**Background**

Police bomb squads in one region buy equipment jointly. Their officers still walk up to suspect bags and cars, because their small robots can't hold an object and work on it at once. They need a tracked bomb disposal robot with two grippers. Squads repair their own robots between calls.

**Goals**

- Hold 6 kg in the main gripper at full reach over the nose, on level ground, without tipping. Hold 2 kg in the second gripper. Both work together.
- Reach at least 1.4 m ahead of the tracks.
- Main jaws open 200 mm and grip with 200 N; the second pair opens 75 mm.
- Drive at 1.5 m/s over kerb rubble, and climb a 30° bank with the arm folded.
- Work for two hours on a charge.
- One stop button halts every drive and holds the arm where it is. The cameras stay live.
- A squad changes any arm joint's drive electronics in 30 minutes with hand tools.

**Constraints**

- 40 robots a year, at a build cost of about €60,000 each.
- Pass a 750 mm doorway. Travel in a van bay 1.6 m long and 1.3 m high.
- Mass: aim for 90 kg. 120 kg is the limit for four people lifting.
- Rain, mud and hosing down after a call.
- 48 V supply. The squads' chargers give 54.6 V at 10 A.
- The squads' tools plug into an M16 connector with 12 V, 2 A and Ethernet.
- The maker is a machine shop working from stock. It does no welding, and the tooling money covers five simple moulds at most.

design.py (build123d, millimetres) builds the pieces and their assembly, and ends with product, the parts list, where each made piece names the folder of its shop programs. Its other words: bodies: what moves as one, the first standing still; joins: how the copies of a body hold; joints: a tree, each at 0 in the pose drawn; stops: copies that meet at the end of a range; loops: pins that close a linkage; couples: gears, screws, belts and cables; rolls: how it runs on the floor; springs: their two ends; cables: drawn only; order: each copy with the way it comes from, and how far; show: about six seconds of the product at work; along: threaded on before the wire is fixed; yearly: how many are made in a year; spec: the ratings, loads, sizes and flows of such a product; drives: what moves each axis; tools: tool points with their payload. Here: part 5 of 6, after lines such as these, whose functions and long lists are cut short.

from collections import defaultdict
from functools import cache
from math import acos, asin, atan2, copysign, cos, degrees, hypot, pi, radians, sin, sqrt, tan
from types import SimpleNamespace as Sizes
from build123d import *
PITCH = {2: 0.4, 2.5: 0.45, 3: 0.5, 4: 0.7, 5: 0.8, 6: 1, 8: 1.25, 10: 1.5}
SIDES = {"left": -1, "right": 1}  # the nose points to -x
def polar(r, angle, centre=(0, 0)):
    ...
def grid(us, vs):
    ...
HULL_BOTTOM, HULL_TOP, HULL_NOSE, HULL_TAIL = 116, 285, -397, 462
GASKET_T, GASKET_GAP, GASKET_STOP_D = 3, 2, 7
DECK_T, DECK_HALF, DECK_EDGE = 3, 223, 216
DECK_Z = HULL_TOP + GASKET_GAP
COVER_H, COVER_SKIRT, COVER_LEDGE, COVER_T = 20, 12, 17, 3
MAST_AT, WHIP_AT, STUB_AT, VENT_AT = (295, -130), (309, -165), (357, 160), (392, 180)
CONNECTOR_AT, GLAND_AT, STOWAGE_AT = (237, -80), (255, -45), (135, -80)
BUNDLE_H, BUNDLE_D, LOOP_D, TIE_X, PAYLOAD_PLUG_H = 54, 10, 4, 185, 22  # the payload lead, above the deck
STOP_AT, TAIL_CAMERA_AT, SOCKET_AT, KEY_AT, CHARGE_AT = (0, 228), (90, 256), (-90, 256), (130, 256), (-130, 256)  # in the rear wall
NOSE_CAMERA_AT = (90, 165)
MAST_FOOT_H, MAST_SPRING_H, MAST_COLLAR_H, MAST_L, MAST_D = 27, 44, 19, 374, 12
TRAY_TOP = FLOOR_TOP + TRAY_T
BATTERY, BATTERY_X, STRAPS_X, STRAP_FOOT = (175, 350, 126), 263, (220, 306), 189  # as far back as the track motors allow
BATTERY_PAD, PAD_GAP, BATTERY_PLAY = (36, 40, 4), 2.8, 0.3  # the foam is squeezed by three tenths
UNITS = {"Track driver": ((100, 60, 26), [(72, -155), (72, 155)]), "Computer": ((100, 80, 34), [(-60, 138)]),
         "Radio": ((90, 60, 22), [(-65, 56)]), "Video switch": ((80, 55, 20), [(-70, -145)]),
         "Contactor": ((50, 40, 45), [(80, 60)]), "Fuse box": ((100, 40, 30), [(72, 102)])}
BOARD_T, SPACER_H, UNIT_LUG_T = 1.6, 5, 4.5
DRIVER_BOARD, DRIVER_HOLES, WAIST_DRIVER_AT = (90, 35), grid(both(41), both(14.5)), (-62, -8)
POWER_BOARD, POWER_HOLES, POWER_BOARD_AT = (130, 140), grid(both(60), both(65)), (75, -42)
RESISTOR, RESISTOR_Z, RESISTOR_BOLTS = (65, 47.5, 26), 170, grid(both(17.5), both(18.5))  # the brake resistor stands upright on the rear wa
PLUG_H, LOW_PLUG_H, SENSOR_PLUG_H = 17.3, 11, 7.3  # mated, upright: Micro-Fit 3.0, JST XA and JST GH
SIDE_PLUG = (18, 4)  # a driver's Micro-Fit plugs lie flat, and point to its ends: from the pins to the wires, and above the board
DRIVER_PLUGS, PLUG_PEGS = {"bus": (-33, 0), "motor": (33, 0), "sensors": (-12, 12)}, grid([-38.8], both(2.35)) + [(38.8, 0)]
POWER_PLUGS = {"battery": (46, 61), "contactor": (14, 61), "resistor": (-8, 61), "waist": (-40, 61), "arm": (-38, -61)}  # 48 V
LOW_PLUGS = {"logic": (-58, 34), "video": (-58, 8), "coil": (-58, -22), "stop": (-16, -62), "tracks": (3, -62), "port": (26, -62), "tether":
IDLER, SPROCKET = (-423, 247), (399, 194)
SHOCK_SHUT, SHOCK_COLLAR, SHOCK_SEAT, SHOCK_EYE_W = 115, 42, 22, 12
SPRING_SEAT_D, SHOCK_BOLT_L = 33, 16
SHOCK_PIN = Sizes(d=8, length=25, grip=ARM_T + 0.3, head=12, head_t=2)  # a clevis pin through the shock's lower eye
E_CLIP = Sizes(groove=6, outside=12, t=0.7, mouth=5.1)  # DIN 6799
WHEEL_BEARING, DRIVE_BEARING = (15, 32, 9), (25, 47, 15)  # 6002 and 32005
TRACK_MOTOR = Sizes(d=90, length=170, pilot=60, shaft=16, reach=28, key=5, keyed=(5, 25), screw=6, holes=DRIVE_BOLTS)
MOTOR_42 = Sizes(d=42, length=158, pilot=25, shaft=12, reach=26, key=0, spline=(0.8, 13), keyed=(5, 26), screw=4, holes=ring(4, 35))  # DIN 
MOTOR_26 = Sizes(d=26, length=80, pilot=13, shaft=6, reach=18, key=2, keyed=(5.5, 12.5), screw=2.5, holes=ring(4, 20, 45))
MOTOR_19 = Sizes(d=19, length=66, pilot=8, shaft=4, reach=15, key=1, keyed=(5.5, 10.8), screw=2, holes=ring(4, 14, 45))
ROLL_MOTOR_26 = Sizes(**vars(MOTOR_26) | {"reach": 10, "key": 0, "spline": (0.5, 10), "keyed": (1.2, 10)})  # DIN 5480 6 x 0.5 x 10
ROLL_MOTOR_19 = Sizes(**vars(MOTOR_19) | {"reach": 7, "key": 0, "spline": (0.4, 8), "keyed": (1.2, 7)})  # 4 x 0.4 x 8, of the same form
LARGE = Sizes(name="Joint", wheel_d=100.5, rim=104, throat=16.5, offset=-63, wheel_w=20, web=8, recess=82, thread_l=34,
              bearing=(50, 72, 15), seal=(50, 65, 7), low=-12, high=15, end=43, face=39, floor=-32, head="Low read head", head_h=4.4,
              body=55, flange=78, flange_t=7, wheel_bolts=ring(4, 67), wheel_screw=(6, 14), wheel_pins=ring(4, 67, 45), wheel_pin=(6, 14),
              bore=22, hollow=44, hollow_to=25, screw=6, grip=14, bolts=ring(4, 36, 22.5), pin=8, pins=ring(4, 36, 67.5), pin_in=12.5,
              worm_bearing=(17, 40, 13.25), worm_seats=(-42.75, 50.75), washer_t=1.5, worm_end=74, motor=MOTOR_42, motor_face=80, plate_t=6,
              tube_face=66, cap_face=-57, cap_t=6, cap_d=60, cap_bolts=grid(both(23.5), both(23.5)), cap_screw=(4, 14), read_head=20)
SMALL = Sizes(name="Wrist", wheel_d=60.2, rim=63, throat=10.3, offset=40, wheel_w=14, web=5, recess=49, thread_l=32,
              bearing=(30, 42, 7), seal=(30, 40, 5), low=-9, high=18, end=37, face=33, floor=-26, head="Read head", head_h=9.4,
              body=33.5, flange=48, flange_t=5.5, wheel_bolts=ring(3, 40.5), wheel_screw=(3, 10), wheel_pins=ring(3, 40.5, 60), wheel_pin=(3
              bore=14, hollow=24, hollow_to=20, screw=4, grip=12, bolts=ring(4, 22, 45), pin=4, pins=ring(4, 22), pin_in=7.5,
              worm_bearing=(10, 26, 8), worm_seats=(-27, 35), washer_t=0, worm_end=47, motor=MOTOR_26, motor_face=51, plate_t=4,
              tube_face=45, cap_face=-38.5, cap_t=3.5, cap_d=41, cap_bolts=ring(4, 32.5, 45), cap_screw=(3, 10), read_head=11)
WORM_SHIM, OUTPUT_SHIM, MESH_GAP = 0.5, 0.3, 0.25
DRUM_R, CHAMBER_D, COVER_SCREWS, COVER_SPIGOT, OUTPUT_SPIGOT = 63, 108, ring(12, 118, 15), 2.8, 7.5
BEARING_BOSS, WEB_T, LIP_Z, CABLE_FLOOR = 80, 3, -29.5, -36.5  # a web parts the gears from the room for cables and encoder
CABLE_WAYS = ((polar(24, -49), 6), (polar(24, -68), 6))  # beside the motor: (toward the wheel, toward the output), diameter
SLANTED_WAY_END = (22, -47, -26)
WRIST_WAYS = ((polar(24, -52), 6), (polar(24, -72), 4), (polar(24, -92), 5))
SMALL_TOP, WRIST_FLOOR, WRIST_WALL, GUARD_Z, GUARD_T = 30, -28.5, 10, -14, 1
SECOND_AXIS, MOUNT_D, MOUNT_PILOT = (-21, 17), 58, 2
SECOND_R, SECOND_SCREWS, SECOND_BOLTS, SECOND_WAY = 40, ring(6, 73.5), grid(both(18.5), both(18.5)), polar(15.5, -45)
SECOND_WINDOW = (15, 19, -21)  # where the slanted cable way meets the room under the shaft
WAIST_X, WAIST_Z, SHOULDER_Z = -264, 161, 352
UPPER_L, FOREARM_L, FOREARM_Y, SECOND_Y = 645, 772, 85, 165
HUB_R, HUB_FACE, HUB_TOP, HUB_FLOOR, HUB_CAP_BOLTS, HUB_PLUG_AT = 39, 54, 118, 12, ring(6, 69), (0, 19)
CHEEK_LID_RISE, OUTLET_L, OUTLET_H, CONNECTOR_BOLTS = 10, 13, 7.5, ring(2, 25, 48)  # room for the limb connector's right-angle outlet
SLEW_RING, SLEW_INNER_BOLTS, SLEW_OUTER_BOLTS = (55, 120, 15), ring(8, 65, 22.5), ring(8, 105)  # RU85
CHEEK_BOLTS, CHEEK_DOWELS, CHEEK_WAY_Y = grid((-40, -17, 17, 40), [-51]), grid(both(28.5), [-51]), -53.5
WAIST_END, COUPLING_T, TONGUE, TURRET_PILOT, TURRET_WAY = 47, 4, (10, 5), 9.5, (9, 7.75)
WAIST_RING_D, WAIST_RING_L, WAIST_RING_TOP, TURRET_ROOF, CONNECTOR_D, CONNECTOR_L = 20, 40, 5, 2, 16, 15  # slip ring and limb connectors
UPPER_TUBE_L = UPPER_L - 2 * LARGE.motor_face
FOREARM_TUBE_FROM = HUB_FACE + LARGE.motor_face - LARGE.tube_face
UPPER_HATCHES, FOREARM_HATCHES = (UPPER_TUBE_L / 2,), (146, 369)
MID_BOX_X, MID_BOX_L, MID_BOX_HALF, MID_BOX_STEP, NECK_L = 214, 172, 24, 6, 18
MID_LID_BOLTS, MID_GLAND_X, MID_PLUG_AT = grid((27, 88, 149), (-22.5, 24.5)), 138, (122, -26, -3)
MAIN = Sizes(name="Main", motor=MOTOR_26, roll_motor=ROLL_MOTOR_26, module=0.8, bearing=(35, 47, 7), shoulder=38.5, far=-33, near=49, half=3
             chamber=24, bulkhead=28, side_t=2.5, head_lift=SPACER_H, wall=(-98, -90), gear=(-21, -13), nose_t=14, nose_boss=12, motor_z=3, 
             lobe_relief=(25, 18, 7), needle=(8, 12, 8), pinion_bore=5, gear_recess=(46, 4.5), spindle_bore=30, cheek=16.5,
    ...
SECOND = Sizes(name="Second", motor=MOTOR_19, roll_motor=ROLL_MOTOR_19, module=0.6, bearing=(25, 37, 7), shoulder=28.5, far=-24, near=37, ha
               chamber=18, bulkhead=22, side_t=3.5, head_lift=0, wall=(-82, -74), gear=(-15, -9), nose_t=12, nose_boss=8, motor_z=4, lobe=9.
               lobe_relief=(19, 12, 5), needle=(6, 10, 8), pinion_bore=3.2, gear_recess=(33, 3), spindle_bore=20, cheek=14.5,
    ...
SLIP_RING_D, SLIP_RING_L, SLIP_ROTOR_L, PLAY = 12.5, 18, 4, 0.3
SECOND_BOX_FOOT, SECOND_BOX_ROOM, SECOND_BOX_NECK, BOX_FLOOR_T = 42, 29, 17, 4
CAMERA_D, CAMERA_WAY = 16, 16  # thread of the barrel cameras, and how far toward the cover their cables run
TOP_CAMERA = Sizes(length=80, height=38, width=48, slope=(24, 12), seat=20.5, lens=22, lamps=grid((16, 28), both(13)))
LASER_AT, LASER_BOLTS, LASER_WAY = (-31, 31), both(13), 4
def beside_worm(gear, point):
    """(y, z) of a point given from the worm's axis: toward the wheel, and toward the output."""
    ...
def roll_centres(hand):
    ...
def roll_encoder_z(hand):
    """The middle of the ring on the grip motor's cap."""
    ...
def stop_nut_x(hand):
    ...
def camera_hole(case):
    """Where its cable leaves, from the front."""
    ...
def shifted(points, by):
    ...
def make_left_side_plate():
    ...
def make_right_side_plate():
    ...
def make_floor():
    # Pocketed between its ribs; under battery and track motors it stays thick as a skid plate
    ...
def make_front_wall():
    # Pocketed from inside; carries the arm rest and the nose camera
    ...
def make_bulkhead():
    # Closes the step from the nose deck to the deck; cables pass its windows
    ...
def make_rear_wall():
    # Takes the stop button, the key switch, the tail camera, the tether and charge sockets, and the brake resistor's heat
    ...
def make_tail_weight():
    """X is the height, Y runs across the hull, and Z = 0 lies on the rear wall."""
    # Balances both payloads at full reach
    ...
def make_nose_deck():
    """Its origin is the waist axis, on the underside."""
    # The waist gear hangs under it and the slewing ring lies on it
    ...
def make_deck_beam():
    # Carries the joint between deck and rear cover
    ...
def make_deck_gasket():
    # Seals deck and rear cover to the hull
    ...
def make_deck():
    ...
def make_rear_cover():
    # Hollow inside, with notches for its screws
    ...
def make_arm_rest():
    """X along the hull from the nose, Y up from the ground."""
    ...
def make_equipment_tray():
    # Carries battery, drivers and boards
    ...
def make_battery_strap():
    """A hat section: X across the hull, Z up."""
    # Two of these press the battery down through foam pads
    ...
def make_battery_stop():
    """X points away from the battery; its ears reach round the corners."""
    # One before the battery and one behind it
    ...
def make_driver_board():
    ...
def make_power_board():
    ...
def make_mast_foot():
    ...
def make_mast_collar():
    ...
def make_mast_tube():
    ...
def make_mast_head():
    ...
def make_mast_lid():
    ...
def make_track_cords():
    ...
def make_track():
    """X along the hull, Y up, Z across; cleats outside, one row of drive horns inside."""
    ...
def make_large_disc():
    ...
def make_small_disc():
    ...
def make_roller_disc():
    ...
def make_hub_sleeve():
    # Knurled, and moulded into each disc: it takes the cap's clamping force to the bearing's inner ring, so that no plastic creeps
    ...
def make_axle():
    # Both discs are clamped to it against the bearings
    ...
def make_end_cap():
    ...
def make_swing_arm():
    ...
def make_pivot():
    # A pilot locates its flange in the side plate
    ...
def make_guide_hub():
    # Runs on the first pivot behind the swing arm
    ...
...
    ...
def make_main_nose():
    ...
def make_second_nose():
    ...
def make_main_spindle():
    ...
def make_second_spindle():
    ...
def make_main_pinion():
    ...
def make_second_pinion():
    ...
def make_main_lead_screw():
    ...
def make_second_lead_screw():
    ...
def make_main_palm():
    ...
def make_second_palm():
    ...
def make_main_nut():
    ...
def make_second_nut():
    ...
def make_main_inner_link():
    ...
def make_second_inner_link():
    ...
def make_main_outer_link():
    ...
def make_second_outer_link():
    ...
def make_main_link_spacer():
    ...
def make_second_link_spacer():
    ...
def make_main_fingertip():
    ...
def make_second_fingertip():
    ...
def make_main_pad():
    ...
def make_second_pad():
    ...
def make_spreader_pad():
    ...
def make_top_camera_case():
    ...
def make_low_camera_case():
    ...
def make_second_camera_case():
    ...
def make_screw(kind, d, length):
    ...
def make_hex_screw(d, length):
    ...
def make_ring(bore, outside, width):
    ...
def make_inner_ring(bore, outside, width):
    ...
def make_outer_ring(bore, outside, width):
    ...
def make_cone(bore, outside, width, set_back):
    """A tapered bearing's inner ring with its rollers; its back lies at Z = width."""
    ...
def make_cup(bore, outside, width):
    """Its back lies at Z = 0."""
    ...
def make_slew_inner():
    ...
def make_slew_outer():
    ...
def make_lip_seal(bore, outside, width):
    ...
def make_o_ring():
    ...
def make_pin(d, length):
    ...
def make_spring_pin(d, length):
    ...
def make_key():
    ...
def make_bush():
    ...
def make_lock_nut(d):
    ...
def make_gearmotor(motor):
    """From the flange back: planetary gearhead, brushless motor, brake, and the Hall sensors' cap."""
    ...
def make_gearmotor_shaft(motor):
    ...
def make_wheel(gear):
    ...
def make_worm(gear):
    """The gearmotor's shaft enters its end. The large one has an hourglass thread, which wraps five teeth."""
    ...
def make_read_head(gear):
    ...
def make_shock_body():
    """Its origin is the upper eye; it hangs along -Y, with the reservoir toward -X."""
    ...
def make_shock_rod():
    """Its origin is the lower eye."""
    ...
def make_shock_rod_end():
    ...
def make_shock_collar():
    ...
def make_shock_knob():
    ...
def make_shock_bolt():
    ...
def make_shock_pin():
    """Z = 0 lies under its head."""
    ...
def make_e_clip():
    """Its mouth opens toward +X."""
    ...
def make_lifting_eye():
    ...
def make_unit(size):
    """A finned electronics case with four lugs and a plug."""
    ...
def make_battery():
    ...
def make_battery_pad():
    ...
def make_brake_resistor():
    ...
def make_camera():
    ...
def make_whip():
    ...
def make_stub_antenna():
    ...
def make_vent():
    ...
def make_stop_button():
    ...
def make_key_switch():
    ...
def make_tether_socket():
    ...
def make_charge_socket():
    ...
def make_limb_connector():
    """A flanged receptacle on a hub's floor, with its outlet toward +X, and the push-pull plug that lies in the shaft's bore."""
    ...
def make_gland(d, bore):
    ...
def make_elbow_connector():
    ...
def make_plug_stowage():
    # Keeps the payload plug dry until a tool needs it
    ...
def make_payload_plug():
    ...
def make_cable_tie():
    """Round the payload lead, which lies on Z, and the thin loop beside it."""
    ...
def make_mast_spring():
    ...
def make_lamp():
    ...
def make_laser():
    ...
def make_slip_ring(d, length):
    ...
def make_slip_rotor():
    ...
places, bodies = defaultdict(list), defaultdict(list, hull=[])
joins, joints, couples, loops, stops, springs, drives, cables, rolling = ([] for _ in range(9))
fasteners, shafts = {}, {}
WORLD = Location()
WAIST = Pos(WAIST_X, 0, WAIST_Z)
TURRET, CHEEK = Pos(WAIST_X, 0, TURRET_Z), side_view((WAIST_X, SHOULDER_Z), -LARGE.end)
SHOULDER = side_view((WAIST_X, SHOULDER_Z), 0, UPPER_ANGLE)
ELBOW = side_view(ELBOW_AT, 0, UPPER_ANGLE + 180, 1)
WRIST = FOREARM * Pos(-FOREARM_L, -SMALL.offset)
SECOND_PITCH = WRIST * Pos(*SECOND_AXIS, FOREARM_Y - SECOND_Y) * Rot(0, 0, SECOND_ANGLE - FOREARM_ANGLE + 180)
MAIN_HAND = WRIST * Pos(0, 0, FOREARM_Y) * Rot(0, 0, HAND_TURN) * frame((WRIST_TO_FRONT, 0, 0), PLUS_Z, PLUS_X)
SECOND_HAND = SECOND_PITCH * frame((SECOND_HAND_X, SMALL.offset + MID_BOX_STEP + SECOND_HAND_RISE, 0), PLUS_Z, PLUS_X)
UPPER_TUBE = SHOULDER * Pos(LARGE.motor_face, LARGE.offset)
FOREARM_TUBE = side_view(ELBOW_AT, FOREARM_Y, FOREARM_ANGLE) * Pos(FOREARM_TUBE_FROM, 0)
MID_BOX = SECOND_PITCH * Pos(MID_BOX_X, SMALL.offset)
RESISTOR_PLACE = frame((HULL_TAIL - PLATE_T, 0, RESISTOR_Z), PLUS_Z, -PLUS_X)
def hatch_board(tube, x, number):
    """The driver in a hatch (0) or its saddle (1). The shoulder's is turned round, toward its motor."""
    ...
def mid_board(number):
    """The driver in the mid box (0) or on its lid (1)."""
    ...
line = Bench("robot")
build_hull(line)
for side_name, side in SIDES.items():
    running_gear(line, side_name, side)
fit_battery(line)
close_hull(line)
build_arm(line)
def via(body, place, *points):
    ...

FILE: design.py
def cable(d, *stretches):
    """Runs a cable through the corners of its stretches, and rounds each corner to a little over three diameters."""
    corners = [corner for stretch in stretches for corner in stretch]
    legs = [b - a for (_, a), (_, b) in zip(corners, corners[1:])]
    ways = [leg.normalized() for leg in legs]
    runs = [0] + [3.2 * d * tan(radians(before.get_angle(after)) / 2) for before, after in zip(ways, ways[1:])] + [0]
    shares = [min(1, 0.98 * leg.length / (a + b + 0.01)) for leg, a, b in zip(legs, runs, runs[1:])]  # two bends share a short leg
    through = [(*corners[0], ways[0])]
    for k, (body, p) in enumerate(corners[1:-1]):
        run, before, after = runs[k + 1] * min(shares[k:k + 2]), ways[k], ways[k + 1]
        through += [(body, p - before * run, before), (body, p + after * run, after)] if run > 0.1 else [(body, p, after)]
    through.append((*corners[-1], ways[-1]))
    cables.append({"d": d, "finish": "black rubber", "through": [[body, [round(v, 2) for v in p], [round(v, 4) for v in way]] for body, p, way in through]})


def coil(r, start, turns, z, pitch):
    """The corners of a slack coil about Z, six to a turn; negative turns run clockwise."""
    return [(*polar(r / cos(radians(30)), start + copysign(60 * k, turns)), z + pitch * k / 6) for k in range(round(abs(turns) * 6) + 1)]


def in_hull(*points):
    return via("hull", WORLD, *points)


def riser(plug, z):
    """From a plug in the hull straight up to that height."""
    return in_hull(plug, (*plug[:2], z))


def unit_plug(piece, number=0, y=0):
    (length, _, height), spots = UNITS[piece]
    return (spots[number][0] + length / 2 - 7, spots[number][1] + y, TRAY_TOP + height + 5)


def terminal(piece, x, y, number=0):
    """A stud on a unit's top, from its middle."""
    (_, _, height), spots = UNITS[piece]
    return (spots[number][0] + x, spots[number][1] + y, TRAY_TOP + height)


def power(name):
    at, height = (POWER_PLUGS[name], PLUG_H) if name in POWER_PLUGS else (LOW_PLUGS[name], LOW_PLUG_H)
    return (*shifted([at], POWER_BOARD_AT)[0], TRAY_TOP + SPACER_H + BOARD_T + height)


def driver_plug(body, board, name, reach):
    """The last stretch of a lead to a driver board: the sensors' plug stands upright, the others lie flat."""
    u, v = DRIVER_PLUGS[name]
    if name == "sensors":
        return via(body, board, (u, v, BOARD_T + SENSOR_PLUG_H + reach), (u, v, BOARD_T + SENSOR_PLUG_H))
    return via(body, board, *[(u + copysign(SIDE_PLUG[0] + out, u), v, BOARD_T + SIDE_PLUG[1]) for out in (reach, 0)])


def jumper(d, start, end, z):
    cable(d, riser(start, z), riser(end, z)[::-1])


MOTOR_REAR, UNDER_SHAFT = LARGE.motor_face + MOTOR_42.length, CABLE_FLOOR + 3.2


def trunk_in_joint(place, case, output, end):
    """Along the gearmotor, through the room under the web, and in a slack coil up the hollow shaft to a plug at that height."""
    y, z = beside_worm(LARGE, CABLE_WAYS[0][0])
    return (via(case, place, (MOTOR_REAR + 4, y, z), (20, y, z), (8, -44.3, -19), (-25, -46.5, UNDER_SHAFT), (-25, -14, UNDER_SHAFT),
                *coil(15.2, 300, 1, UNDER_SHAFT, 22), (14, -3.5, 4), (0, 0, end - 7)) + via(output, place, (0, 0, end)))


def slanted_way(beside):
    """Along the gearmotor and through the slanted hole of a large joint, a little beside its middle."""
    y, z = beside_worm(LARGE, CABLE_WAYS[1][0])
    return [(x, y + beside, z + 0.4 * beside) for x, y, z in ((MOTOR_REAR + 4, y, z), (LARGE.tube_face - 2, y, z), SLANTED_WAY_END)]


def video_in_joint(place, case, output, end):
    """The camera cable's coil lies inside the trunk's."""
    return (via(case, place, *slanted_way(-1), (2, -45, UNDER_SHAFT), (-4, -31, UNDER_SHAFT), (-5, -20, -29), *coil(10, 200, -1, -29, 22), (-9, 4, 2), (-4, 2, end - 7))
            + via(output, place, (-4, 2, end)))


def encoder_lead(place, case):
    """From a large joint's read head to the far end of its gearmotor."""
    head = LARGE.floor + 2.5
    return via(case, place, (4.5, LARGE.read_head - 2, head), (15, LARGE.read_head - 8, head), (30, 0, -35), (10, -30, -35), (5, -43.5, -31), *slanted_way(1.5)[::-1])


def motor_end(gear, place, case, reach):
    rear = gear.motor_face + gear.motor.length
    return via(case, place, (rear, gear.offset, 0), (rear + reach, gear.offset, 0))


def wire_power():
    face, z = BATTERY_X - BATTERY[0] / 2 - 10, TRAY_TOP + 100  # the battery's plug
    for y, end in ((62, terminal("Contactor", 8, 10)), (84, terminal("Fuse box", 32, 10))):  # plus and minus, 16 mm2 each
        cable(8, in_hull((face, y, z), (face - 12, y, z)), riser(end, z)[::-1])
    jumper(8, terminal("Contactor", -14, -8), terminal("Fuse box", -36, -6), 206)
    for number, side in enumerate(SIDES.values()):
        for k in (0, 1):  # plus and minus, 6 mm2 each
            jumper(5, terminal("Fuse box", 20 - 22 * number - 10 * k, 10 * side), terminal("Track driver", 10 - 14 * k, 12 * side, number), 240 - 48 * number + 6 * k)
        phases, lane = unit_plug("Track driver", number, -11 * side), side * 139
        cable(9, riser(phases, HULL_TOP - 17), in_hull((SPROCKET[0], lane, HULL_TOP - 17), (SPROCKET[0], lane, SPROCKET[1] + TRACK_MOTOR.d / 2)))
        jumper(3, unit_plug("Track driver", number, 8 * side), unit_plug("Computer", y=8 * side), 226 + 4 * side)
        jumper(2.5, unit_plug("Track driver", number, 2 * side), power("tracks"), 236 - 14 * number)  # the enable line
    jumper(7, terminal("Fuse box", -22, -10), power("contactor"), 214)
    cable(5, in_hull((face, 26, z - 3)), riser(power("battery"), z - 3)[::-1])
    jumper(4, unit_plug("Contactor"), power("coil"), 204)  # coil and auxiliary contacts
    over, lane = HULL_TOP - 17, -14
    cable(5, via("hull", RESISTOR_PLACE, (22, 0, RESISTOR[2]), (22, 0, RESISTOR[2] + 34)), in_hull((390, lane, 230), (390, lane, over), (130, lane, over)), riser(power("resistor"), over)[::-1])
    for d, length, (y, height), lane, end in ((3, 30, KEY_AT, KEY_AT[0], 60), (5, 24, CHARGE_AT, -112, 30)):  # both end on the battery's plug
        cable(d, in_hull((HULL_TAIL - length, y, height), (420, y, height), (400, y, over), (340, lane, over), (180, lane, over)), riser((face + 5, end, z + 8), over)[::-1])


def wire_hull():
    over, driver = HULL_TOP - 17, Pos(*WAIST_DRIVER_AT, TRAY_TOP + SPACER_H)  # over: between battery and deck beam
    bus = driver_plug("hull", driver, "bus", 11)
    cable(3, riser(power("waist"), 190), in_hull((*tuple(bus[0][1])[:2], 190)), bus)
    jumper(3, power("logic"), unit_plug("Computer", y=-16), 200)
    jumper(3, power("video"), unit_plug("Video switch", y=12), 204)
    jumper(3, unit_plug("Computer", y=16), unit_plug("Radio", y=10), 192)
    jumper(3, unit_plug("Video switch", y=8), unit_plug("Radio", y=-10), 210)
    cable(4, motor_end(LARGE, WAIST, "hull", 27), driver_plug("hull", driver, "motor", 14))
    lead = encoder_lead(WAIST, "hull")
    cable(2, lead, in_hull((-14, *tuple(lead[-1][1])[1:]), (-14, -40, 176)), driver_plug("hull", driver, "sensors", 30))
    cable(3, in_hull((HULL_TAIL - 40, *STOP_AT), (408, *STOP_AT), (370, STOP_AT[0], over), (150, STOP_AT[0], over)), riser(power("stop"), over)[::-1])
    for d, length, (y, z), beside, plug in ((3, 24, SOCKET_AT, 2.5, power("tether")), (4, 24, SOCKET_AT, -2.5, unit_plug("Video switch", y=4)), (3, 26, TAIL_CAMERA_AT, 0, unit_plug("Video switch"))):
        cable(d, in_hull(*[(x, y + beside, height) for x, height in ((HULL_TAIL - length, z), (420, z), (400, over), (130, over))]), riser(plug, over)[::-1])
    cable(3, in_hull((HULL_NOSE + 26, *NOSE_CAMERA_AT), (-118, *NOSE_CAMERA_AT), (-118, NOSE_CAMERA_AT[0], 220)), riser(unit_plug("Video switch", y=-4), 220)[::-1])
    head = DECK_Z + COVER_LEDGE + MAST_FOOT_H + MAST_SPRING_H + 8 + MAST_L
    cable(2.5, riser((*MAST_AT, head + 4.5), over), in_hull((130, MAST_AT[1], over)), riser(unit_plug("Video switch", y=-8), over)[::-1])
    cable(3, riser((*WHIP_AT, DECK_Z + COVER_LEDGE - 8), over), in_hull((100, WHIP_AT[1], over), (60, -120, 256)), riser(unit_plug("Radio", y=-4), 256)[::-1])
    cable(3, riser((*STUB_AT, DECK_Z + COVER_H - 6), over), in_hull((100, STUB_AT[1], over)), riser(unit_plug("Radio", y=4), over)[::-1])

    top, under = DECK_Z + DECK_T, over - 2  # the payload lead takes 12 V through the elbow connector, and its thin loop Ethernet through the gland
    (x, y), bundle, beside = STOWAGE_AT, top + BUNDLE_H, STOWAGE_AT[1] + (BUNDLE_D + LOOP_D) / 2
    cable(4, riser((*CONNECTOR_AT, top - 10), under), in_hull((160, y, under)), riser(power("port"), under)[::-1])
    cable(BUNDLE_D, in_hull((CONNECTOR_AT[0] - 30, y, bundle), (x, y, bundle), (x, y, top + PAYLOAD_PLUG_H)))
    cable(LOOP_D, riser(unit_plug("Computer"), under), in_hull((150, GLAND_AT[1], under), (*GLAND_AT, under), (*GLAND_AT, bundle + 8), (240, -52, bundle + 26), (216, -64, bundle + 22),
                                                               (TIE_X + 12, beside, bundle), (x + 19, beside, bundle), (x, beside, bundle - 19), (x, beside, top + PAYLOAD_PLUG_H)))

def wire_upper_arm():
    """Trunk and camera cable end on each side of the waist's slip ring, and of the connectors in cheek and elbow hub."""
    rotor, plug = TURRET_Z + WAIST_RING_TOP - WAIST_RING_L - SLIP_ROTOR_L - WAIST_Z, LARGE.end - CONNECTOR_L
    trunk, video = trunk_in_joint(WAIST, "hull", "hull", rotor), video_in_joint(WAIST, "hull", "hull", rotor)
    (_, y, z), (_, video_y, video_z) = trunk[0][1], video[0][1]
    cable(5, riser(power("arm"), 186), in_hull((-6, y, 186), (-6, y, z)), trunk[1:])
    cable(3, riser(unit_plug("Video switch", y=-12), 180), in_hull((-10, -100, 180), (-10, -100, video_z), (-10, video_y, video_z)), video[1:])
    for d, x, inside in ((5, -1.5, trunk_in_joint), (3, 2.7, video_in_joint)):
        rise, outlet = -CHEEK_WAY_Y - LARGE.end + 1.5, HUB_FLOOR + OUTLET_H
        cable(d, via("turret", TURRET, (x, 0, TURRET_WAY[1]), (x, -LARGE.end - rise, TURRET_WAY[1])), via("turret", CHEEK, (x, -33, rise), (x, -19, outlet), (x, -OUTLET_L, outlet)))
        side = 15 if d == 5 else 9
        cable(d, inside(SHOULDER, "upper arm", "turret", plug)[::-1], via("upper arm", UPPER_TUBE, (174, side, -18), (200, side, 0), (UPPER_TUBE_L - 200, side, 0), (UPPER_TUBE_L - 174, side, 18)),
              inside(ELBOW, "upper arm", "forearm", plug))
    for number, place, way in ((1, SHOULDER, 1), (0, ELBOW, -1)):
        board, x = hatch_board(UPPER_TUBE, UPPER_HATCHES[0], number), UPPER_HATCHES[0]
        cable(3.5, via("upper arm", UPPER_TUBE, (x + 40 * way, 15, 0), (x + 65 * way, 11, 0)), driver_plug("upper arm", board, "bus", 16))
        cable(3.5, motor_end(LARGE, place, "upper arm", 9), driver_plug("upper arm", board, "motor", 9))
        cable(2, encoder_lead(place, "upper arm"), via("upper arm", UPPER_TUBE, (x - 68 * way, 9, -21 * way), (x - 45 * way, -6, -10 * way)), driver_plug("upper arm", board, "sensors", 12))


def wire_forearm():
    """The main hand's cable and the second arm's are each made up at a splice, from the drivers' leads and the camera cable."""
    near, far = FOREARM_HATCHES
    main_splice, second_splice = (500, 10, -10), (500, -4, -14)

    def in_tube(*points):
        return via("forearm", FOREARM_TUBE, *points)

    def plug(x, number, name, reach=10):
        return driver_plug("forearm", hatch_board(FOREARM_TUBE, x, number), name, reach)

    outlet, rise = OUTLET_L - FOREARM_TUBE_FROM, FOREARM_Y - LARGE.end - HUB_FLOOR - OUTLET_H
    cable(5, in_tube((outlet, -1.5, rise), (outlet + 8, -1.5, rise), (outlet + 40, 0, 0), (far - 100, 0, 0)))
    cable(3, in_tube((outlet, 2.7, rise), (outlet + 8, 2.7, rise), (outlet + 40, 5, 0), (440, 5, 0), main_splice))
    cable(2, in_tube((440, 5, 0), second_splice))
    cable(3, in_tube((far - 100, 0, 0), (440, 0, 0), second_splice))
    for x, number in grid(FOREARM_HATCHES, (0, 1)):
        cable(3, in_tube((x - 100, 0, 0), (x - 88, 0, 0)), plug(x, number, "bus"))
    for x, number, lane, splice in ((near, 0, (10, 6), main_splice), (near, 1, (10, -6), main_splice), (far, 1, (-4, -8), second_splice)):
        cable(3, plug(x, number, "motor")[::-1], in_tube((x + 90, *lane), (475, *lane), splice))
        cable(1.5, plug(x, number, "sensors")[::-1], in_tube((x + 90, *lane), (475, *lane), splice))
    cable(3, plug(far, 0, "motor")[::-1], motor_end(SMALL, WRIST, "forearm", 60)[::-1])

    under, clear = SMALL.floor + 4.5, SMALL.motor_face + SMALL.motor.length + 10
    (y1, z1), (y2, z2), (y3, z3) = (beside_worm(SMALL, point) for point, _ in WRIST_WAYS)
    cable(1.5, plug(far, 0, "sensors")[::-1], via("forearm", WRIST, (clear, y2, z2), (28, y2, z2), (22, 11, -22), (11, 4, under + 1), (11, -SMALL.read_head, under + 1), (4.5, -SMALL.read_head, under + 1)))
    wrist, rear = MAIN_HAND * wrist_face(), MAIN.motor_z - MAIN.motor.length - SLIP_ROTOR_L - SLIP_RING_L
    top = MAIN.near - MAIN.far - 2  # under the cover, in its clamp
    cable(4, in_tube(main_splice), via("forearm", WRIST, (clear, y1, z1), (33, y1, z1), (0, 0, under), (0, 0, SMALL.end - 4)),
          via("hand", wrist, (0, 0, -4), (0, 0, 12), (*polar(17, 20), 22), *coil(20, 90, 11 / 6, 26, 21), (5, 25, 69), (-17, 25, 75), (-17, 0, top), (26, 0, top), (26, 0, -MAIN.far)), via("hand", MAIN_HAND, (0, 0, rear)))
    way, floor = beside_worm(SMALL, SECOND_WAY), WRIST_FLOOR + 2.3
    slack = [(20, y3, z3), (20.5, 23, z3), (29, 9, floor), (37, -8, floor), (22, -38, floor), (-18, -38, floor), (-40, -14, -19), (-36, 2, -17), (*SECOND_AXIS, -17)]  # round the bearing's boss
    cable(4, in_tube(second_splice), via("forearm", WRIST, (clear, y3, z3), *slack, (*SECOND_AXIS, -50)),
          via("second arm", SECOND_PITCH, (0, 0, 0), (0, 0, under), SECOND_WINDOW, (SMALL.tube_face - 2, *way), (clear + 20, *way), (MID_BOX_X - 10, SMALL.offset, 0), (MID_BOX_X, SMALL.offset, 0)))
    cable(1.5, motor_end(SMALL, SECOND_PITCH, "second arm", 8), via("second arm", SECOND_PITCH, (clear + 14, *way), (clear + 20, *way)))
    cable(1.5, via("second arm", SECOND_PITCH, (4.5, -SMALL.read_head, under + 1), (11, -SMALL.read_head, under + 1), (11, 13, under), SECOND_WINDOW))

    gland = via("second arm", MID_BOX, (MID_GLAND_X, 12, 0), (MID_GLAND_X, 18, 0))
    cable(2, via("second arm", MID_BOX, (0, 0, 0), (MID_GLAND_X - 12, 0, 0)), gland)  # 12 V and video pass the drivers
    for number in (0, 1):
        cable(2.5, via("second arm", MID_BOX, (0, 0, 0), (8, 0, 0)), driver_plug("second arm", mid_board(number), "bus", 12))
        cable(1.5, driver_plug("second arm", mid_board(number), "motor", 7)[::-1], gland)
        cable(1.5, driver_plug("second arm", mid_board(number), "sensors", 5)[::-1], via("second arm", MID_BOX, (MID_GLAND_X - 8, 4, 0)), gland)


def wire_hands():
    for hand, body, place in ((MAIN, "hand", MAIN_HAND), (SECOND, "second arm", SECOND_HAND)):
        motor, x = hand.motor, roll_centres(hand)
        back = hand.motor_z - motor.length
        rear, end = back - SLIP_ROTOR_L - SLIP_RING_L, -hand.bulkhead - motor.length
        cable(2, via(body, place, (x, 0, end), (x, 0, end - 8), (0, 3, end - 8), (0, 3, rear)))
        cable(1, via(f"{hand.name.lower()} roll", place, (3, 0, back - 3.4), (7, 0, back - 3.4), (7, 0, back)))
        head, beside, z = hand.far + BOX_FLOOR_T + hand.head_lift + 6, motor.d / 2 + 4, roll_encoder_z(hand)
        cable(1.5, via(body, place, (head, 4.5, z), (head, beside, z), (13, beside, z), (13, 7, z - 8), (13, 7, rear - 6), (0, 4, rear - 6), (0, 4, rear)))
        for case, owner, front, way in CAMERAS.values():
            if owner is hand:
                top, hole_x = place * camera_place(case, hand, front, way), camera_hole(case)
                joint = (14 - case.length if hand is SECOND else -26, case.lens, 0)  # the second hand's cable comes in through its camera case
                cable(2, via(body, place, (0, 4 * way, rear), (0, 4 * way, rear - 9), (CAMERA_WAY, 9.5 * way, rear - 9), (CAMERA_WAY, 9.5 * way, front + hole_x)),
                      via(body, top, (hole_x, case.lens, -12 * way), joint))
                for y, z in case.lamps:
                    cable(1, via(body, top, (-6, y, z), (-32, y, z), (-32, case.lens, 0), joint))
                if case is TOP_CAMERA:
                    cable(1.5, via(body, top, (*LASER_AT, -case.width / 2), (*LASER_AT, -6), (-38, case.lens + 4, 0), (-34, case.lens, 0), joint))
    case, hand, front, way = CAMERAS["Second camera case"]
    top = SECOND_HAND * camera_place(case, hand, front, way)
    cable(4, via("second arm", MID_BOX, (MID_GLAND_X, 18, 0), (MID_GLAND_X, 66, 0), (MID_GLAND_X + 14, 92, 0)),
          via("second arm", top, (-case.length - 32, case.lens, 0), (14 - case.length, case.lens, 0)))
    cable(2, via("second arm", top, (14 - case.length, case.lens, 0), (-26, case.lens, 0)))


# Supply rails
#   48 V, 30 Ah battery, 80 A peak, with a 100 A fuse inside: the key switch wakes its protection board. The charge socket is wired to its charge inlet (54.6 V, 10 A).
#   48 V switched: plus through the contactor to the fuse box, minus to its bar, in 16 mm2 single cores. From there 40 A to each track driver in two 6 mm2 cores,
#     and 23 A to the power board in 4 x 1.5 mm2. There each branch has a fuse for its own core: waist 5 A (0.5 mm2), shoulder and elbow 10 A (1 mm2),
#     the forearm's four drivers 5 A (0.5 mm2), and the mid box's two 2 A (0.25 mm2). The trunk's return is 1.5 mm2; each branch's is as thick as its plus.
#     Precharge: a relay fills the drivers' capacitors through 6.8 ohm, and the contactor closes only above 90% of the battery's voltage.
#     Braking: at 57.5 V the power board's chopper switches in the brake resistor (1.2 kW in pulses), also with the contactor open. Each driver senses its own supply.
#   48 V unswitched: from the battery's 10 A service outlet to the power board's two converters, each behind a 3 A fuse, and to the precharge behind 2 A.
#   12 V, 5 A, inside the hull only: computer, radio, video switch with the hull's cameras, the chopper's control, and the coils of relay and contactor; 39 W.
#   12 V auxiliary, 5 A, from the second converter: payload plug (2 A), tether (1 A), and the arm's cameras and lamps (1 A), each behind its own fuse.
#     Both leads of the aiming laser go up the hand's cable to the main grip's driver: minus to its spare brake output, which switches it,
#     and plus to the enable line's 12 V at its bus plug, so that the laser is dark whenever the drives are stopped.
#   Plugs: 48 V on XT30, Mini-Fit and Micro-Fit, 12 V on JST XA; no two on a board have the same type and number of ways.
# Video: nose, tail and mast camera go straight to the video switch; the hands' three come down the camera cable, beside the trunk. Radio and tether hang on the switch's Ethernet,
#   and the payload plug on the computer's.
# Drives, each with Hall sensors; all but the grips have a spring brake on the motor lead
#   Tracks: the two track drivers, on the computer's second CAN bus. Waist and its encoder: the driver board on the tray.
#   Shoulder, elbow and their encoders: the two boards in the upper arm, on branches of the trunk (48 V, 12 V, CAN, enable).
#   Wrist, second pitch and main roll, each with its encoder, and main grip: the four boards in the forearm.
#   Second roll with its encoder, and second grip: the two boards in the mid box, through the loop to the second hand.
#   Each grip motor hangs on its hand's slip ring. It can't be driven back, so its driver stores the Hall count when the power goes.
#   The arm's CAN bus runs at 250 kbit/s from crystals. It has 120 ohm on the power board, and a bridge in its last plug, in the mid box, switches in that driver's.
# The stop button and the computer's watchdog lie in series with the coils of relay and contactor. The enable line to all eleven drivers passes the stop button, the relay and
#   the contactor's auxiliary contact: so either stops all drives and closes their brakes even if the contactor has welded, which its mirror contact tells the computer.
wire_power()
wire_hull()
wire_upper_arm()
wire_forearm()
wire_hands()


# ================================================================ the pieces
AL, AL_HARD, SHEET, STEEL, GEAR_STEEL, CASE_STEEL, BRONZE, ACETAL, NYLON = ("aluminium 6061-T6", "aluminium 7075-T6", "aluminium 5052-H32", "stainless steel 303",
                                                                           "alloy steel 42CrMo4", "case-hardening steel 16MnCr5", "phosphor bronze", "acetal (POM)", "PA6-GF30")
HULL_GREY, ARM_GREY, DARK_GREY, BRIGHT, BLACK = "#7b7b73 paint", "#a2a4a3 paint", "#66676b paint", "aluminium", "#2a2d33 plastic"
MADE = {
    (AL, HULL_GREY): ["Left side plate", "Right side plate", "Floor", "Front wall", "Rear wall", "Bulkhead", "Nose deck", "Deck beam", "Hub cap", "Shock bracket", "Roller post"],
    (AL, ARM_GREY): ["Rear cover", "Arm rest", "Mast foot", "Mast collar", "Mast head", "Idler carrier", "Joint housing", "Output cover", "Blind cover", "Joint worm cap", "Wrist worm cap",
                     "Wrist housing", "Wrist cover", "Second housing", "Second cover", "Second mount", "Second socket", "Second motor plate", "Turret base", "Hub lid", "Cheek lid", "Hatch", "Saddle", "Tube strip",
                     "Roller bracket", "Tube plug", "Mid box", "Mid lid", "Main box", "Second box", "Second box cover", "Main nose", "Second nose",
                     "Top camera case", "Low camera case", "Second camera case"],
    (AL, DARK_GREY): ["Main box cover", "Wrist drum", "Idler post"],
    (AL, BRIGHT): ["Upper tube", "Forearm tube", "Root tube", "Outer tube", "Mast tube", "Roller arm", "Drive housing", "Drive hub", "Main link spacer", "Second link spacer", "Cable clamp", "Hub sleeve"],
    (AL_HARD, ARM_GREY): ["Swing arm", "Turret cheek", "Elbow hub", "Tube socket", "Forearm socket", "Wrist socket", "Joint motor plate", "Wrist motor plate", "Second palm", "Second inner link", "Second outer link", "Second fingertip", "Main outer link"],
    (AL_HARD, DARK_GREY): ["Main palm", "Main inner link", "Main fingertip"],
    (SHEET, "#80848a paint"): ["Deck", "Mast lid"],
    (SHEET, BRIGHT): ["Equipment tray", "Battery strap", "Cable guard"],
    (AL_HARD, BRIGHT): ["End cap", "Wrist shaft"],
    (STEEL, "stainless steel"): ["Axle", "Pivot", "Seal sleeve"],
    (GEAR_STEEL, "blackened steel"): ["Drive shaft", "Joint shaft", "Waist shaft", "Waist coupling", "Main spindle", "Second spindle", "Main lead screw", "Second lead screw"],
    (CASE_STEEL, "blackened steel"): ["Main pinion", "Second pinion"],
    (BRONZE, "bronze"): ["Main nut", "Second nut"],
    (ACETAL, BLACK): ["Sprocket half", "Guide hub", "Guide disc", "Rest roller", "Battery stop"],
    (NYLON, BLACK): ["Large disc", "Small disc", "Roller disc"],
    ("rubber NR", "black rubber"): ["Track", "Main pad", "Second pad", "Spreader pad"],
    ("foam", "black rubber"): ["Deck gasket"],
    ("mild steel S235JR", HULL_GREY): ["Tail weight"],
    ("spring steel", "black paint"): ["Front spring", "Shock spring", "Rear spring"],
    ("FR4", "green plastic"): ["Driver board", "Power board"],
}


def folder(piece):
    return piece.lower().replace(" ", "_")


def thread(male, d, pitch, start, end):
    return {"male": male, "d": d, "pitch": pitch, "from": list(start), "to": list(end)}


def stud(d, pitch, length):
    return [thread(True, d, pitch, (0, 0, 0), (0, 0, -length))]


BOUGHT = {}  # piece: (its function, that function's sizes, its entry in the product)


def buy(piece, name, make, *sizes, finish="steel", material="steel", **more):
    BOUGHT[piece] = (make, sizes, {"bought": name, "finish": finish, "material": material, **more})


for piece, (kind, d, length) in fasteners.items():
    if kind == "pin":
        buy(piece, f"ISO2338 {d}x{length}", make_pin, d, length)
    elif kind == "dowel":
        buy(piece, f"hardened dowel pin ISO 8734 {d}m6x{length}", make_pin, d, length)
    elif kind == "spring pin":
        buy(piece, f"coiled spring pin, heavy duty, ISO 8748 {d}x{length}", make_spring_pin, d, length, finish="blackened steel")
    elif kind == "hex":
        buy(piece, f"ISO4017 M{d}x{length}", make_hex_screw, d, length, finish="stainless steel")
    elif kind == "bush":
        buy(piece, f"nylon cable bush {d}x{length}", make_ring, d - 0.8, d - 0.05, length, finish="black plastic", material="plastic")
    else:
        buy(piece, f"{'ISO4762' if kind == 'cap' else 'ISO10642'} M{d}x{length}", make_screw, kind, d, length, finish="blackened steel" if d != 6 else "stainless steel")
for kind, number, sizes, set_back in (("Drive bearing", 32005, DRIVE_BEARING, 0), ("Joint bearing", 32910, LARGE.bearing, 0), ("Joint worm bearing", 30203, LARGE.worm_bearing, 1.25)):
    buy(f"{kind} inner", f"tapered roller bearing {number}", make_cone, *sizes, set_back)
    buy(f"{kind} outer", f"tapered roller bearing {number}", make_cup, *sizes)
for kind, name, sizes in (("Wheel bearing", "BEARING 6002", WHEEL_BEARING), ("Wrist bearing", "angular contact bearing 71806", SMALL.bearing),
                          ("Wrist worm bearing", "angular contact bearing 7000", SMALL.worm_bearing),
                          ("Main roll bearing", "sealed ball bearing 6807-2RS", MAIN.bearing), ("Second roll bearing", "BEARING 6805", SECOND.bearing)):
    buy(f"{kind} inner", name, make_inner_ring, *sizes)
    buy(f"{kind} outer", name, make_outer_ring, *sizes)
buy("Slewing ring inner", "sealed crossed roller bearing RU85", make_slew_inner, threads=[thread(False, 5, PITCH[5], (*p, SLEW_RING[2]), (*p, 0)) for p in SLEW_INNER_BOLTS])
buy("Slewing ring outer", "sealed crossed roller bearing RU85", make_slew_outer)
for hand in (MAIN, SECOND):
    bore, outside, width = hand.thrust
    buy(f"{hand.name} thrust shaft washer", f"needle thrust bearing AXK{bore:02}{outside} with its washers", make_ring, bore + 0.02, outside - 0.2, width / 2)
    buy(f"{hand.name} thrust housing washer", f"needle thrust bearing AXK{bore:02}{outside} with its washers", make_ring, bore + 0.4, outside, width / 2)
    buy(f"{hand.name} roll encoder ring", f"magnetic encoder ring {hand.motor.d + 1} mm", make_ring, hand.motor.d - 3.94, hand.motor.d + 1, 3, finish="dark grey plastic")
    buy(f"{hand.name} needle bearing", f"drawn cup needle roller bearing HK{hand.needle[0]:02}{hand.needle[2]:02}", make_ring, hand.needle[0] + 0.03, *hand.needle[1:], grams=hand.needle[0] * 0.35)
    buy(f"Lock nut M{hand.lead_screw}", f"ISO7040 M{hand.lead_screw}", make_lock_nut, hand.lead_screw)
for piece, sizes in (("Joint seal", LARGE.seal), ("Wrist seal", SMALL.seal), ("Drive seal", (SLEEVE_D, 47, 7))):
    buy(piece, "radial lip seal {}x{}x{} NBR".format(*sizes), make_lip_seal, *sizes, finish="black rubber", material="rubber NBR")
for piece, name, motor, grams in (
        ("Track", "48 V 600 W 3000 rpm, with planetary gearhead 16:1, spring brake", TRACK_MOTOR, 3200), ("Waist", "48 V 100 W 6000 rpm, with planetary gearhead 45:1, splined shaft, spring brake", MOTOR_42, 850),
        ("Shoulder", "48 V 200 W 6000 rpm, with high-torque planetary gearhead 81:1 for 30 N m, splined shaft, spring brake", MOTOR_42, 950), ("Elbow", "48 V 125 W 6000 rpm, with high-torque planetary gearhead 71:1 for 30 N m, splined shaft, spring brake", MOTOR_42, 880),
        ("Pitch", "48 V 50 W 6000 rpm, with planetary gearhead 35:1, brake", MOTOR_26, 250), ("Main roll", "48 V 25 W 6000 rpm, with planetary gearhead 200:1, splined shaft, brake", ROLL_MOTOR_26, 210),
        ("Main grip", "48 V 30 W 6000 rpm, with planetary gearhead 100:1", MOTOR_26, 210), ("Second roll", "48 V 10 W 6000 rpm, with planetary gearhead 150:1, splined shaft, brake", ROLL_MOTOR_19, 90),
        ("Second grip", "48 V 12 W 6000 rpm, with planetary gearhead 50:1", MOTOR_19, 90)):
    holes = [thread(False, motor.screw, PITCH[motor.screw], (*p, 0), (*p, -2.6 * motor.screw - 1)) for p in motor.holes]
    buy(f"{piece} gearmotor", f"brushless motor {name}", make_gearmotor, motor, finish="black paint", grams=grams, threads=holes)
    buy(f"{piece} gearmotor shaft", f"brushless motor {name}", make_gearmotor_shaft, motor)
for gear, name in ((LARGE, "double-enveloping worm reducer set, 63 mm centres, 40:1, 425 N m"), (SMALL, "throated worm reducer set, 40 mm centres, 40:1, 45 N m")):
    buy(f"{gear.name} wheel", f"{name}, hardened and ground worm", make_wheel, gear, finish="bronze", material="bronze")
    buy(f"{gear.name} worm", f"{name}, hardened and ground worm", make_worm, gear)
    buy(gear.head, f"absolute magnetic encoder read head 3.3 V, {gear.head_h} mm high", make_read_head, gear, finish="green plastic", material="plastic", grams=3)
    buy(f"{gear.name} encoder ring", f"magnetic encoder ring {gear.hollow} mm", make_ring, gear.hollow - 8, gear.hollow - 0.06, 3, finish="dark grey plastic")
SHOCK = "coil-over shock absorber 146 mm with reservoir"
buy("Shock body", SHOCK, make_shock_body, finish="black paint", material="aluminium", grams=150)
buy("Shock rod", SHOCK, make_shock_rod, finish="chrome", threads=[thread(True, 8, 1, (0, SHOCK_SEAT, 0), (0, SHOCK_SEAT - 11, 0))])
buy("Shock rod end", "rod end M8x1 with spring seat", make_shock_rod_end, finish="black paint", material="aluminium", threads=[thread(False, 8, 1, (0, SHOCK_SEAT, 0), (0, SHOCK_SEAT - 12, 0))])
buy("Shock collar", SHOCK, make_shock_collar, finish="aluminium", material="aluminium")
buy("Shock knob", SHOCK, make_shock_knob, finish="#23308c paint", material="aluminium")
buy("Shock bolt", f"shoulder screw ISO 7379 8x{SHOCK_BOLT_L}, thread M6", make_shock_bolt, finish="blackened steel", threads=stud(6, PITCH[6], 11))
buy("Shock pin", f"grooved clevis pin {SHOCK_PIN.d}x{SHOCK_PIN.length}, stainless", make_shock_pin, finish="stainless steel")
buy("E-clip", f"DIN6799 {E_CLIP.groove}", make_e_clip, finish="stainless steel", flexible=True)
buy("Flanged bush", "flanged bronze bush 18x21x11", make_bush, finish="bronze", material="bronze")
buy("Cover O-ring", f"ORING {CHAMBER_D}x1.5", make_o_ring, finish="black rubber", material="rubber NBR")
buy("Blanking plug", f"blanking plug {TURRET_WAY[0]} mm", make_pin, TURRET_WAY[0] - 0.05, 3, finish="black plastic", material="plastic")
for piece, sizes in (("Joint worm shim", (28, 40, WORM_SHIM)), ("Wrist worm shim", (19, 26, WORM_SHIM)), ("Output shim", (36, 42, OUTPUT_SHIM)),
                     ("Joint shim", (63, 72, OUTPUT_SHIM)), ("Drive shim", (25, 35, DRIVE_SHIM))):
    buy(piece, "shim ring {}x{}x{}, picked to suit".format(*sizes), make_ring, sizes[0] + 0.05, sizes[1] - 0.1, sizes[2])
buy("Track cords", "endless rubberised aramid cord band", make_track_cords, finish="black rubber", material="fabric", grams=250)
buy("Support washer", "support washer DIN 988 17x24x1.5", make_ring, 17.05, 24, LARGE.washer_t)
buy("Key", "parallel key DIN 6885 8x7x18", make_key)
buy("Sprocket washer", "large washer ISO 7093 6.4x18x1.6", make_ring, 6.4, 18, WASHER_T)
buy("Gasket stop", f"round spacer 4.3x{GASKET_STOP_D}x{GASKET_GAP}", make_ring, 4.3, GASKET_STOP_D, GASKET_GAP, finish="aluminium", material="aluminium")
buy("Carrier washer", "ISO7089 M10", make_ring, 10.5, 20, 2)
buy("Shaft washer", "large washer 8.4x35x3", make_ring, 8.4, 35, 3)
buy("Lifting eye", "eye bolt DIN 580 M8", make_lifting_eye, finish="stainless steel", threads=stud(8, 1.25, 13))
for d in (2, 3):
    buy(f"Spacer M{d}", f"round spacer for M{d}, {SPACER_H} long", make_ring, d + 0.3, d + 2.5, SPACER_H, finish="aluminium", material="aluminium")
for piece, name, grams in (("Track driver", "brushless servo driver 48 V 30 A with brake output, enable input, CAN", 280), ("Computer", "embedded computer 12 V 15 W, with two CAN buses, Ethernet and a tilt sensor", 350),
                           ("Radio", "data and video radio 12 V 10 W", 180), ("Video switch", "video encoder and network switch 12 V 6 W", 120), ("Contactor", "DC contactor 48 V 100 A with auxiliary and mirror contacts, coil 12 V", 190),
                           ("Fuse box", "fuse box 58 V with MIDI fuses 2 x 40 A and 23 A, and a minus bar", 80)):
    buy(piece, name, make_unit, UNITS[piece][0], finish="black paint", material="aluminium", grams=grams)
buy("Battery", "lithium battery 48 V 30 Ah with protection board, thermistor, 100 A main fuse, 10 A service outlet and 10 A charge inlet", make_battery,
    finish="#24406e plastic", material="plastic", grams=9000)
buy("Brake resistor", "aluminium-housed wirewound brake resistor 2.7 ohm 100 W, with leads", make_brake_resistor, finish="aluminium", material="aluminium", grams=115)
buy("Battery pad", "self-adhesive EPDM foam pad {}x{}x{}".format(*BATTERY_PAD), make_battery_pad, finish="black rubber", material="foam")
for piece, name, make, finish, grams, threads in (
        ("Camera", "sealed barrel camera M16, 12 V 1 W", make_camera, "black paint", 18, stud(CAMERA_D, 1, 26)),
        ("Whip antenna", "whip antenna", make_whip, "black plastic", 90, stud(8, 0.75, 8)), ("Stub antenna", "stub antenna", make_stub_antenna, "black plastic", 70, stud(8, 0.75, 6)),
        ("Vent", "membrane vent M8", make_vent, "stainless steel", 5, stud(8, 0.75, 5)), ("Stop button", "latching emergency stop button M22", make_stop_button, "red plastic", 45, stud(22, 1.5, 40)),
        ("Key switch", "sealed key switch M16, 48 V 1 A", make_key_switch, "stainless steel", 25, stud(16, 1, 30)),
        ("Tether socket", "sealed tether socket M20: Ethernet, 12 V", make_tether_socket, "aluminium", 30, stud(20, 1.5, 24)),
        ("Charge socket", "sealed charge socket M16 with cap, 60 V 10 A", make_charge_socket, "aluminium", 25, stud(16, 1, 24)),
        ("Limb connector", "flanged push-pull connector with right-angle outlet and plug: 2 x 15 A, 2 x 5 A, 4 signal and 3 coaxial contacts", make_limb_connector, "nickel", 28, []),
        ("Plug stowage", "dummy receptacle M16x1 with stud M6", make_plug_stowage, "aluminium", 7, stud(6, PITCH[6], 5) + [thread(True, CONNECTOR_D, 1, (0, 0, 2), (0, 0, 9))]),
        ("Payload plug", "sealed cable plug M16x1: 12 V 2 A, Ethernet", make_payload_plug, "aluminium", 22, [thread(False, CONNECTOR_D, 1, (0, 0, 2), (0, 0, 11))]),
        ("Elbow connector", "sealed circular connector with elbow backshell", make_elbow_connector, "#8d8c84 paint", 90, stud(20, 1, 10)),
        ("Mast spring", "antenna spring base M8", make_mast_spring, "black paint", 60, stud(8, 1.25, 10) + [thread(True, 8, 1.25, (0, 0, MAST_SPRING_H), (0, 0, MAST_SPRING_H + 7))])):
    buy(piece, name, make, finish=finish, grams=grams, threads=threads)
buy("Cable tie", "nylon cable tie 3.6 mm", make_cable_tie, finish="white plastic", material="plastic")
buy("Small gland", "cable gland M8x1", make_gland, 8, 4.2, finish="black plastic", material="plastic", threads=stud(8, 1, 7))
buy("Infrared lamp", "infrared LED 5 mm with resistor, 12 V", make_lamp, finish="clear", material="plastic")
buy("Aiming laser", "aiming laser module 12 V 1 mW", make_laser, finish="black paint", material="aluminium")
buy("Slip ring", "capsule slip ring 12.5 mm, 12 ways 2 A", make_slip_ring, SLIP_RING_D, SLIP_RING_L, finish="black plastic", material="plastic", grams=6)
buy("Slip ring rotor", "capsule slip ring 12.5 mm, 12 ways 2 A", make_slip_rotor, finish="black plastic", material="plastic", grams=2)
WAIST_RINGS = "capsule slip ring 20 mm: 2 x 15 A, 2 x 5 A, 4 x 2 A, 3 video ways"
buy("Waist slip ring", WAIST_RINGS, make_slip_ring, WAIST_RING_D, WAIST_RING_L, finish="black plastic", material="plastic", grams=33)
buy("Waist slip ring rotor", WAIST_RINGS, make_slip_rotor, finish="black plastic", material="plastic", grams=2)

PLANNED_THREADS = {}
for hand in (MAIN, SECOND):
    d = hand.lead_screw
    PLANNED_THREADS[f"{hand.name} lead screw"] = [thread(True, d, PITCH[d], (0, 0, hand.palm_wall), (0, 0, stop_nut_x(hand) + 1.4 * d))]
    PLANNED_THREADS[f"{hand.name} nut"] = [thread(False, d, PITCH[d], (-hand.nut_l / 2, 0, 0), (hand.nut_l / 2, 0, 0))]


def bought(piece):
    make, sizes, _ = BOUGHT[piece]
    return make(*sizes)


def copies(piece, shape):
    return [place * shape for place in places[piece]]


if __name__ == "__main__":
    assembly = Compound(children=[
        *copies("Floor", make_floor()),  # Floor
        *copies("Equipment tray", make_equipment_tray()),  # Equipment tray
        *copies("Power board", make_power_board()),  # Power board
        *copies("Driver board", make_driver_board()),  # Driver board
        *copies("Battery stop", make_battery_stop()),  # Battery stop
        *copies("Front wall", make_front_wall()),  # Front wall
        *copies("Rear wall", make_rear_wall()),  # Rear wall
        *copies("Joint housing", make_joint_housing()),  # Joint housing
        *copies("Waist shaft", make_waist_shaft()),  # Waist shaft
        *copies("Output cover", make_output_cover()),  # Output cover
        *copies("Joint worm cap", make_joint_worm_cap()),  # Joint worm cap
        *copies("Joint motor plate", make_joint_motor_plate()),  # Joint motor plate
        *copies("Blind cover", make_blind_cover()),  # Blind cover
        *copies("Nose deck", make_nose_deck()),  # Nose deck
        *copies("Bulkhead", make_bulkhead()),  # Bulkhead
        *copies("Left side plate", make_left_side_plate()),  # Left side plate
        *copies("Right side plate", make_right_side_plate()),  # Right side plate
        *copies("Arm rest", make_arm_rest()),  # Arm rest
        *copies("Idler post", make_idler_post()),  # Idler post
        *copies("Drive housing", make_drive_housing()),  # Drive housing
        *copies("Drive shaft", make_drive_shaft()),  # Drive shaft
        *copies("Seal sleeve", make_seal_sleeve()),  # Seal sleeve
        *copies("Drive hub", make_drive_hub()),  # Drive hub
        *copies("Sprocket half", make_sprocket_half()),  # Sprocket half

        *copies("Hub cap", make_hub_cap()),  # Hub cap
        *copies("Pivot", make_pivot()),  # Pivot
        *copies("Shock bracket", make_shock_bracket()),  # Shock bracket
        *copies("Rear spring", make_rear_spring()),  # Rear spring
        *copies("Swing arm", make_swing_arm()),  # Swing arm
        *copies("Axle", make_axle()),  # Axle
        *copies("Hub sleeve", make_hub_sleeve()),  # Hub sleeve
        *copies("Small disc", make_small_disc()),  # Small disc
        *copies("End cap", make_end_cap()),  # End cap
        *copies("Shock spring", make_shock_spring()),  # Shock spring
        *copies("Front spring", make_front_spring()),  # Front spring
        *copies("Guide hub", make_guide_hub()),  # Guide hub
        *copies("Guide disc", make_guide_disc()),  # Guide disc
        *copies("Large disc", make_large_disc()),  # Large disc
        *copies("Idler carrier", make_idler_carrier()),  # Idler carrier
        *copies("Roller arm", make_roller_arm()),  # Roller arm
        *copies("Roller disc", make_roller_disc()),  # Roller disc
        *copies("Roller post", make_roller_post()),  # Roller post
        *copies("Track", make_track()),  # Track
        *copies("Battery strap", make_battery_strap()),  # Battery strap
        *copies("Deck beam", make_deck_beam()),  # Deck beam
        *copies("Tail weight", make_tail_weight()),  # Tail weight
        *copies("Deck gasket", make_deck_gasket()),  # Deck gasket
        *copies("Deck", make_deck()),  # Deck
        *copies("Rear cover", make_rear_cover()),  # Rear cover
        *copies("Mast foot", make_mast_foot()),  # Mast foot
        *copies("Mast collar", make_mast_collar()),  # Mast collar
        *copies("Mast tube", make_mast_tube()),  # Mast tube
        *copies("Mast head", make_mast_head()),  # Mast head
        *copies("Mast lid", make_mast_lid()),  # Mast lid
        *copies("Turret base", make_turret_base()),  # Turret base
        *copies("Turret cheek", make_turret_cheek()),  # Turret cheek
        *copies("Waist coupling", make_waist_coupling()),  # Waist coupling
        *copies("Joint shaft", make_joint_shaft()),  # Joint shaft
        *copies("Tube socket", make_tube_socket()),  # Tube socket
        *copies("Upper tube", make_upper_tube()),  # Upper tube
        *copies("Saddle", make_saddle()),  # Saddle
        *copies("Hatch", make_hatch()),  # Hatch
        *copies("Tube strip", make_tube_strip()),  # Tube strip
        *copies("Cheek lid", make_cheek_lid()),  # Cheek lid
        *copies("Wrist housing", make_wrist_housing()),  # Wrist housing
        *copies("Second housing", make_second_housing()),  # Second housing
        *copies("Wrist shaft", make_wrist_shaft()),  # Wrist shaft
        *copies("Second cover", make_second_cover()),  # Second cover
        *copies("Wrist worm cap", make_wrist_worm_cap()),  # Wrist worm cap
        *copies("Second motor plate", make_second_motor_plate()),  # Second motor plate
        *copies("Second socket", make_second_socket()),  # Second socket
        *copies("Second mount", make_second_mount()),  # Second mount
        *copies("Root tube", make_root_tube()),  # Root tube
        *copies("Mid box", make_mid_box()),  # Mid box
        *copies("Mid lid", make_mid_lid()),  # Mid lid
        *copies("Outer tube", make_outer_tube()),  # Outer tube
        *copies("Tube plug", make_tube_plug()),  # Tube plug
        *copies("Second box", make_second_box()),  # Second box
        *copies("Second pinion", make_second_pinion()),  # Second pinion
        *copies("Second spindle", make_second_spindle()),  # Second spindle
        *copies("Second nose", make_second_nose()),  # Second nose
        *copies("Second lead screw", make_second_lead_screw()),  # Second lead screw
        *copies("Second palm", make_second_palm()),  # Second palm
        *copies("Second nut", make_second_nut()),  # Second nut
        *copies("Second outer link", make_second_outer_link()),  # Second outer link
        *copies("Second fingertip", make_second_fingertip()),  # Second fingertip
        *copies("Second pad", make_second_pad()),  # Second pad
        *copies("Spreader pad", make_spreader_pad()),  # Spreader pad
        *copies("Second inner link", make_second_inner_link()),  # Second inner link
        *copies("Second link spacer", make_second_link_spacer()),  # Second link spacer
        *copies("Second camera case", make_second_camera_case()),  # Second camera case
        *copies("Second box cover", make_second_box_cover()),  # Second box cover
        *copies("Cable guard", make_cable_guard()),  # Cable guard
        *copies("Wrist cover", make_wrist_cover()),  # Wrist cover
        *copies("Wrist motor plate", make_wrist_motor_plate()),  # Wrist motor plate
        *copies("Wrist socket", make_wrist_socket()),  # Wrist socket
        *copies("Roller bracket", make_roller_bracket()),  # Roller bracket
        *copies("Rest roller", make_rest_roller()),  # Rest roller
        *copies("Forearm tube", make_forearm_tube()),  # Forearm tube
        *copies("Elbow hub", make_elbow_hub()),  # Elbow hub
        *copies("Forearm socket", make_forearm_socket()),  # Forearm socket
        *copies("Hub lid", make_hub_lid()),  # Hub lid
        *copies("Wrist drum", make_wrist_drum()),  # Wrist drum
        *copies("Main box", make_main_box()),  # Main box
        *copies("Main pinion", make_main_pinion()),  # Main pinion
        *copies("Main spindle", make_main_spindle()),  # Main spindle
        *copies("Main nose", make_main_nose()),  # Main nose
        *copies("Main lead screw", make_main_lead_screw()),  # Main lead screw
        *copies("Main palm", make_main_palm()),  # Main palm
        *copies("Main nut", make_main_nut()),  # Main nut
        *copies("Main outer link", make_main_outer_link()),  # Main outer link
        *copies("Main fingertip", make_main_fingertip()),  # Main fingertip
        *copies("Main pad", make_main_pad()),  # Main pad
        *copies("Main inner link", make_main_inner_link()),  # Main inner link
        *copies("Main link spacer", make_main_link_spacer()),  # Main link spacer
        *copies("Top camera case", make_top_camera_case()),  # Top camera case
        *copies("Low camera case", make_low_camera_case()),  # Low camera case
        *copies("Main box cover", make_main_box_cover()),  # Main box cover
        *copies("Cable clamp", make_cable_clamp()),  # Cable clamp
        *copies("Cap screw M4x10", bought("Cap screw M4x10")),  # Cap screw M4x10
        *copies("Track driver", bought("Track driver")),  # Track driver
        *copies("Cap screw M3x8", bought("Cap screw M3x8")),  # Cap screw M3x8
        *copies("Computer", bought("Computer")),  # Computer
        *copies("Radio", bought("Radio")),  # Radio
        *copies("Video switch", bought("Video switch")),  # Video switch
        *copies("Contactor", bought("Contactor")),  # Contactor
        *copies("Fuse box", bought("Fuse box")),  # Fuse box
        *copies("Spacer M3", bought("Spacer M3")),  # Spacer M3
        *copies("Cap screw M3x10", bought("Cap screw M3x10")),  # Cap screw M3x10
        *copies("Spacer M2", bought("Spacer M2")),  # Spacer M2
        *copies("Cap screw M2x10", bought("Cap screw M2x10")),  # Cap screw M2x10
        *copies("Cap screw M5x16", bought("Cap screw M5x16")),  # Cap screw M5x16
        *copies("Joint wheel", bought("Joint wheel")),  # Joint wheel
        *copies("Cap screw M6x14", bought("Cap screw M6x14")),  # Cap screw M6x14
        *copies("Spring pin 6x14", bought("Spring pin 6x14")),  # Spring pin 6x14
        *copies("Joint encoder ring", bought("Joint encoder ring")),  # Joint encoder ring
        *copies("Joint shim", bought("Joint shim")),  # Joint shim
        *copies("Joint bearing inner", bought("Joint bearing inner")),  # Joint bearing inner
        *copies("Joint bearing outer", bought("Joint bearing outer")),  # Joint bearing outer
        *copies("Joint seal", bought("Joint seal")),  # Joint seal
        *copies("Cover O-ring", bought("Cover O-ring")),  # Cover O-ring
        *copies("Joint worm", bought("Joint worm")),  # Joint worm
        *copies("Support washer", bought("Support washer")),  # Support washer
        *copies("Joint worm bearing inner", bought("Joint worm bearing inner")),  # Joint worm bearing inner
        *copies("Joint worm bearing outer", bought("Joint worm bearing outer")),  # Joint worm bearing outer
        *copies("Joint worm shim", bought("Joint worm shim")),  # Joint worm shim
        *copies("Flat screw M4x14", bought("Flat screw M4x14")),  # Flat screw M4x14
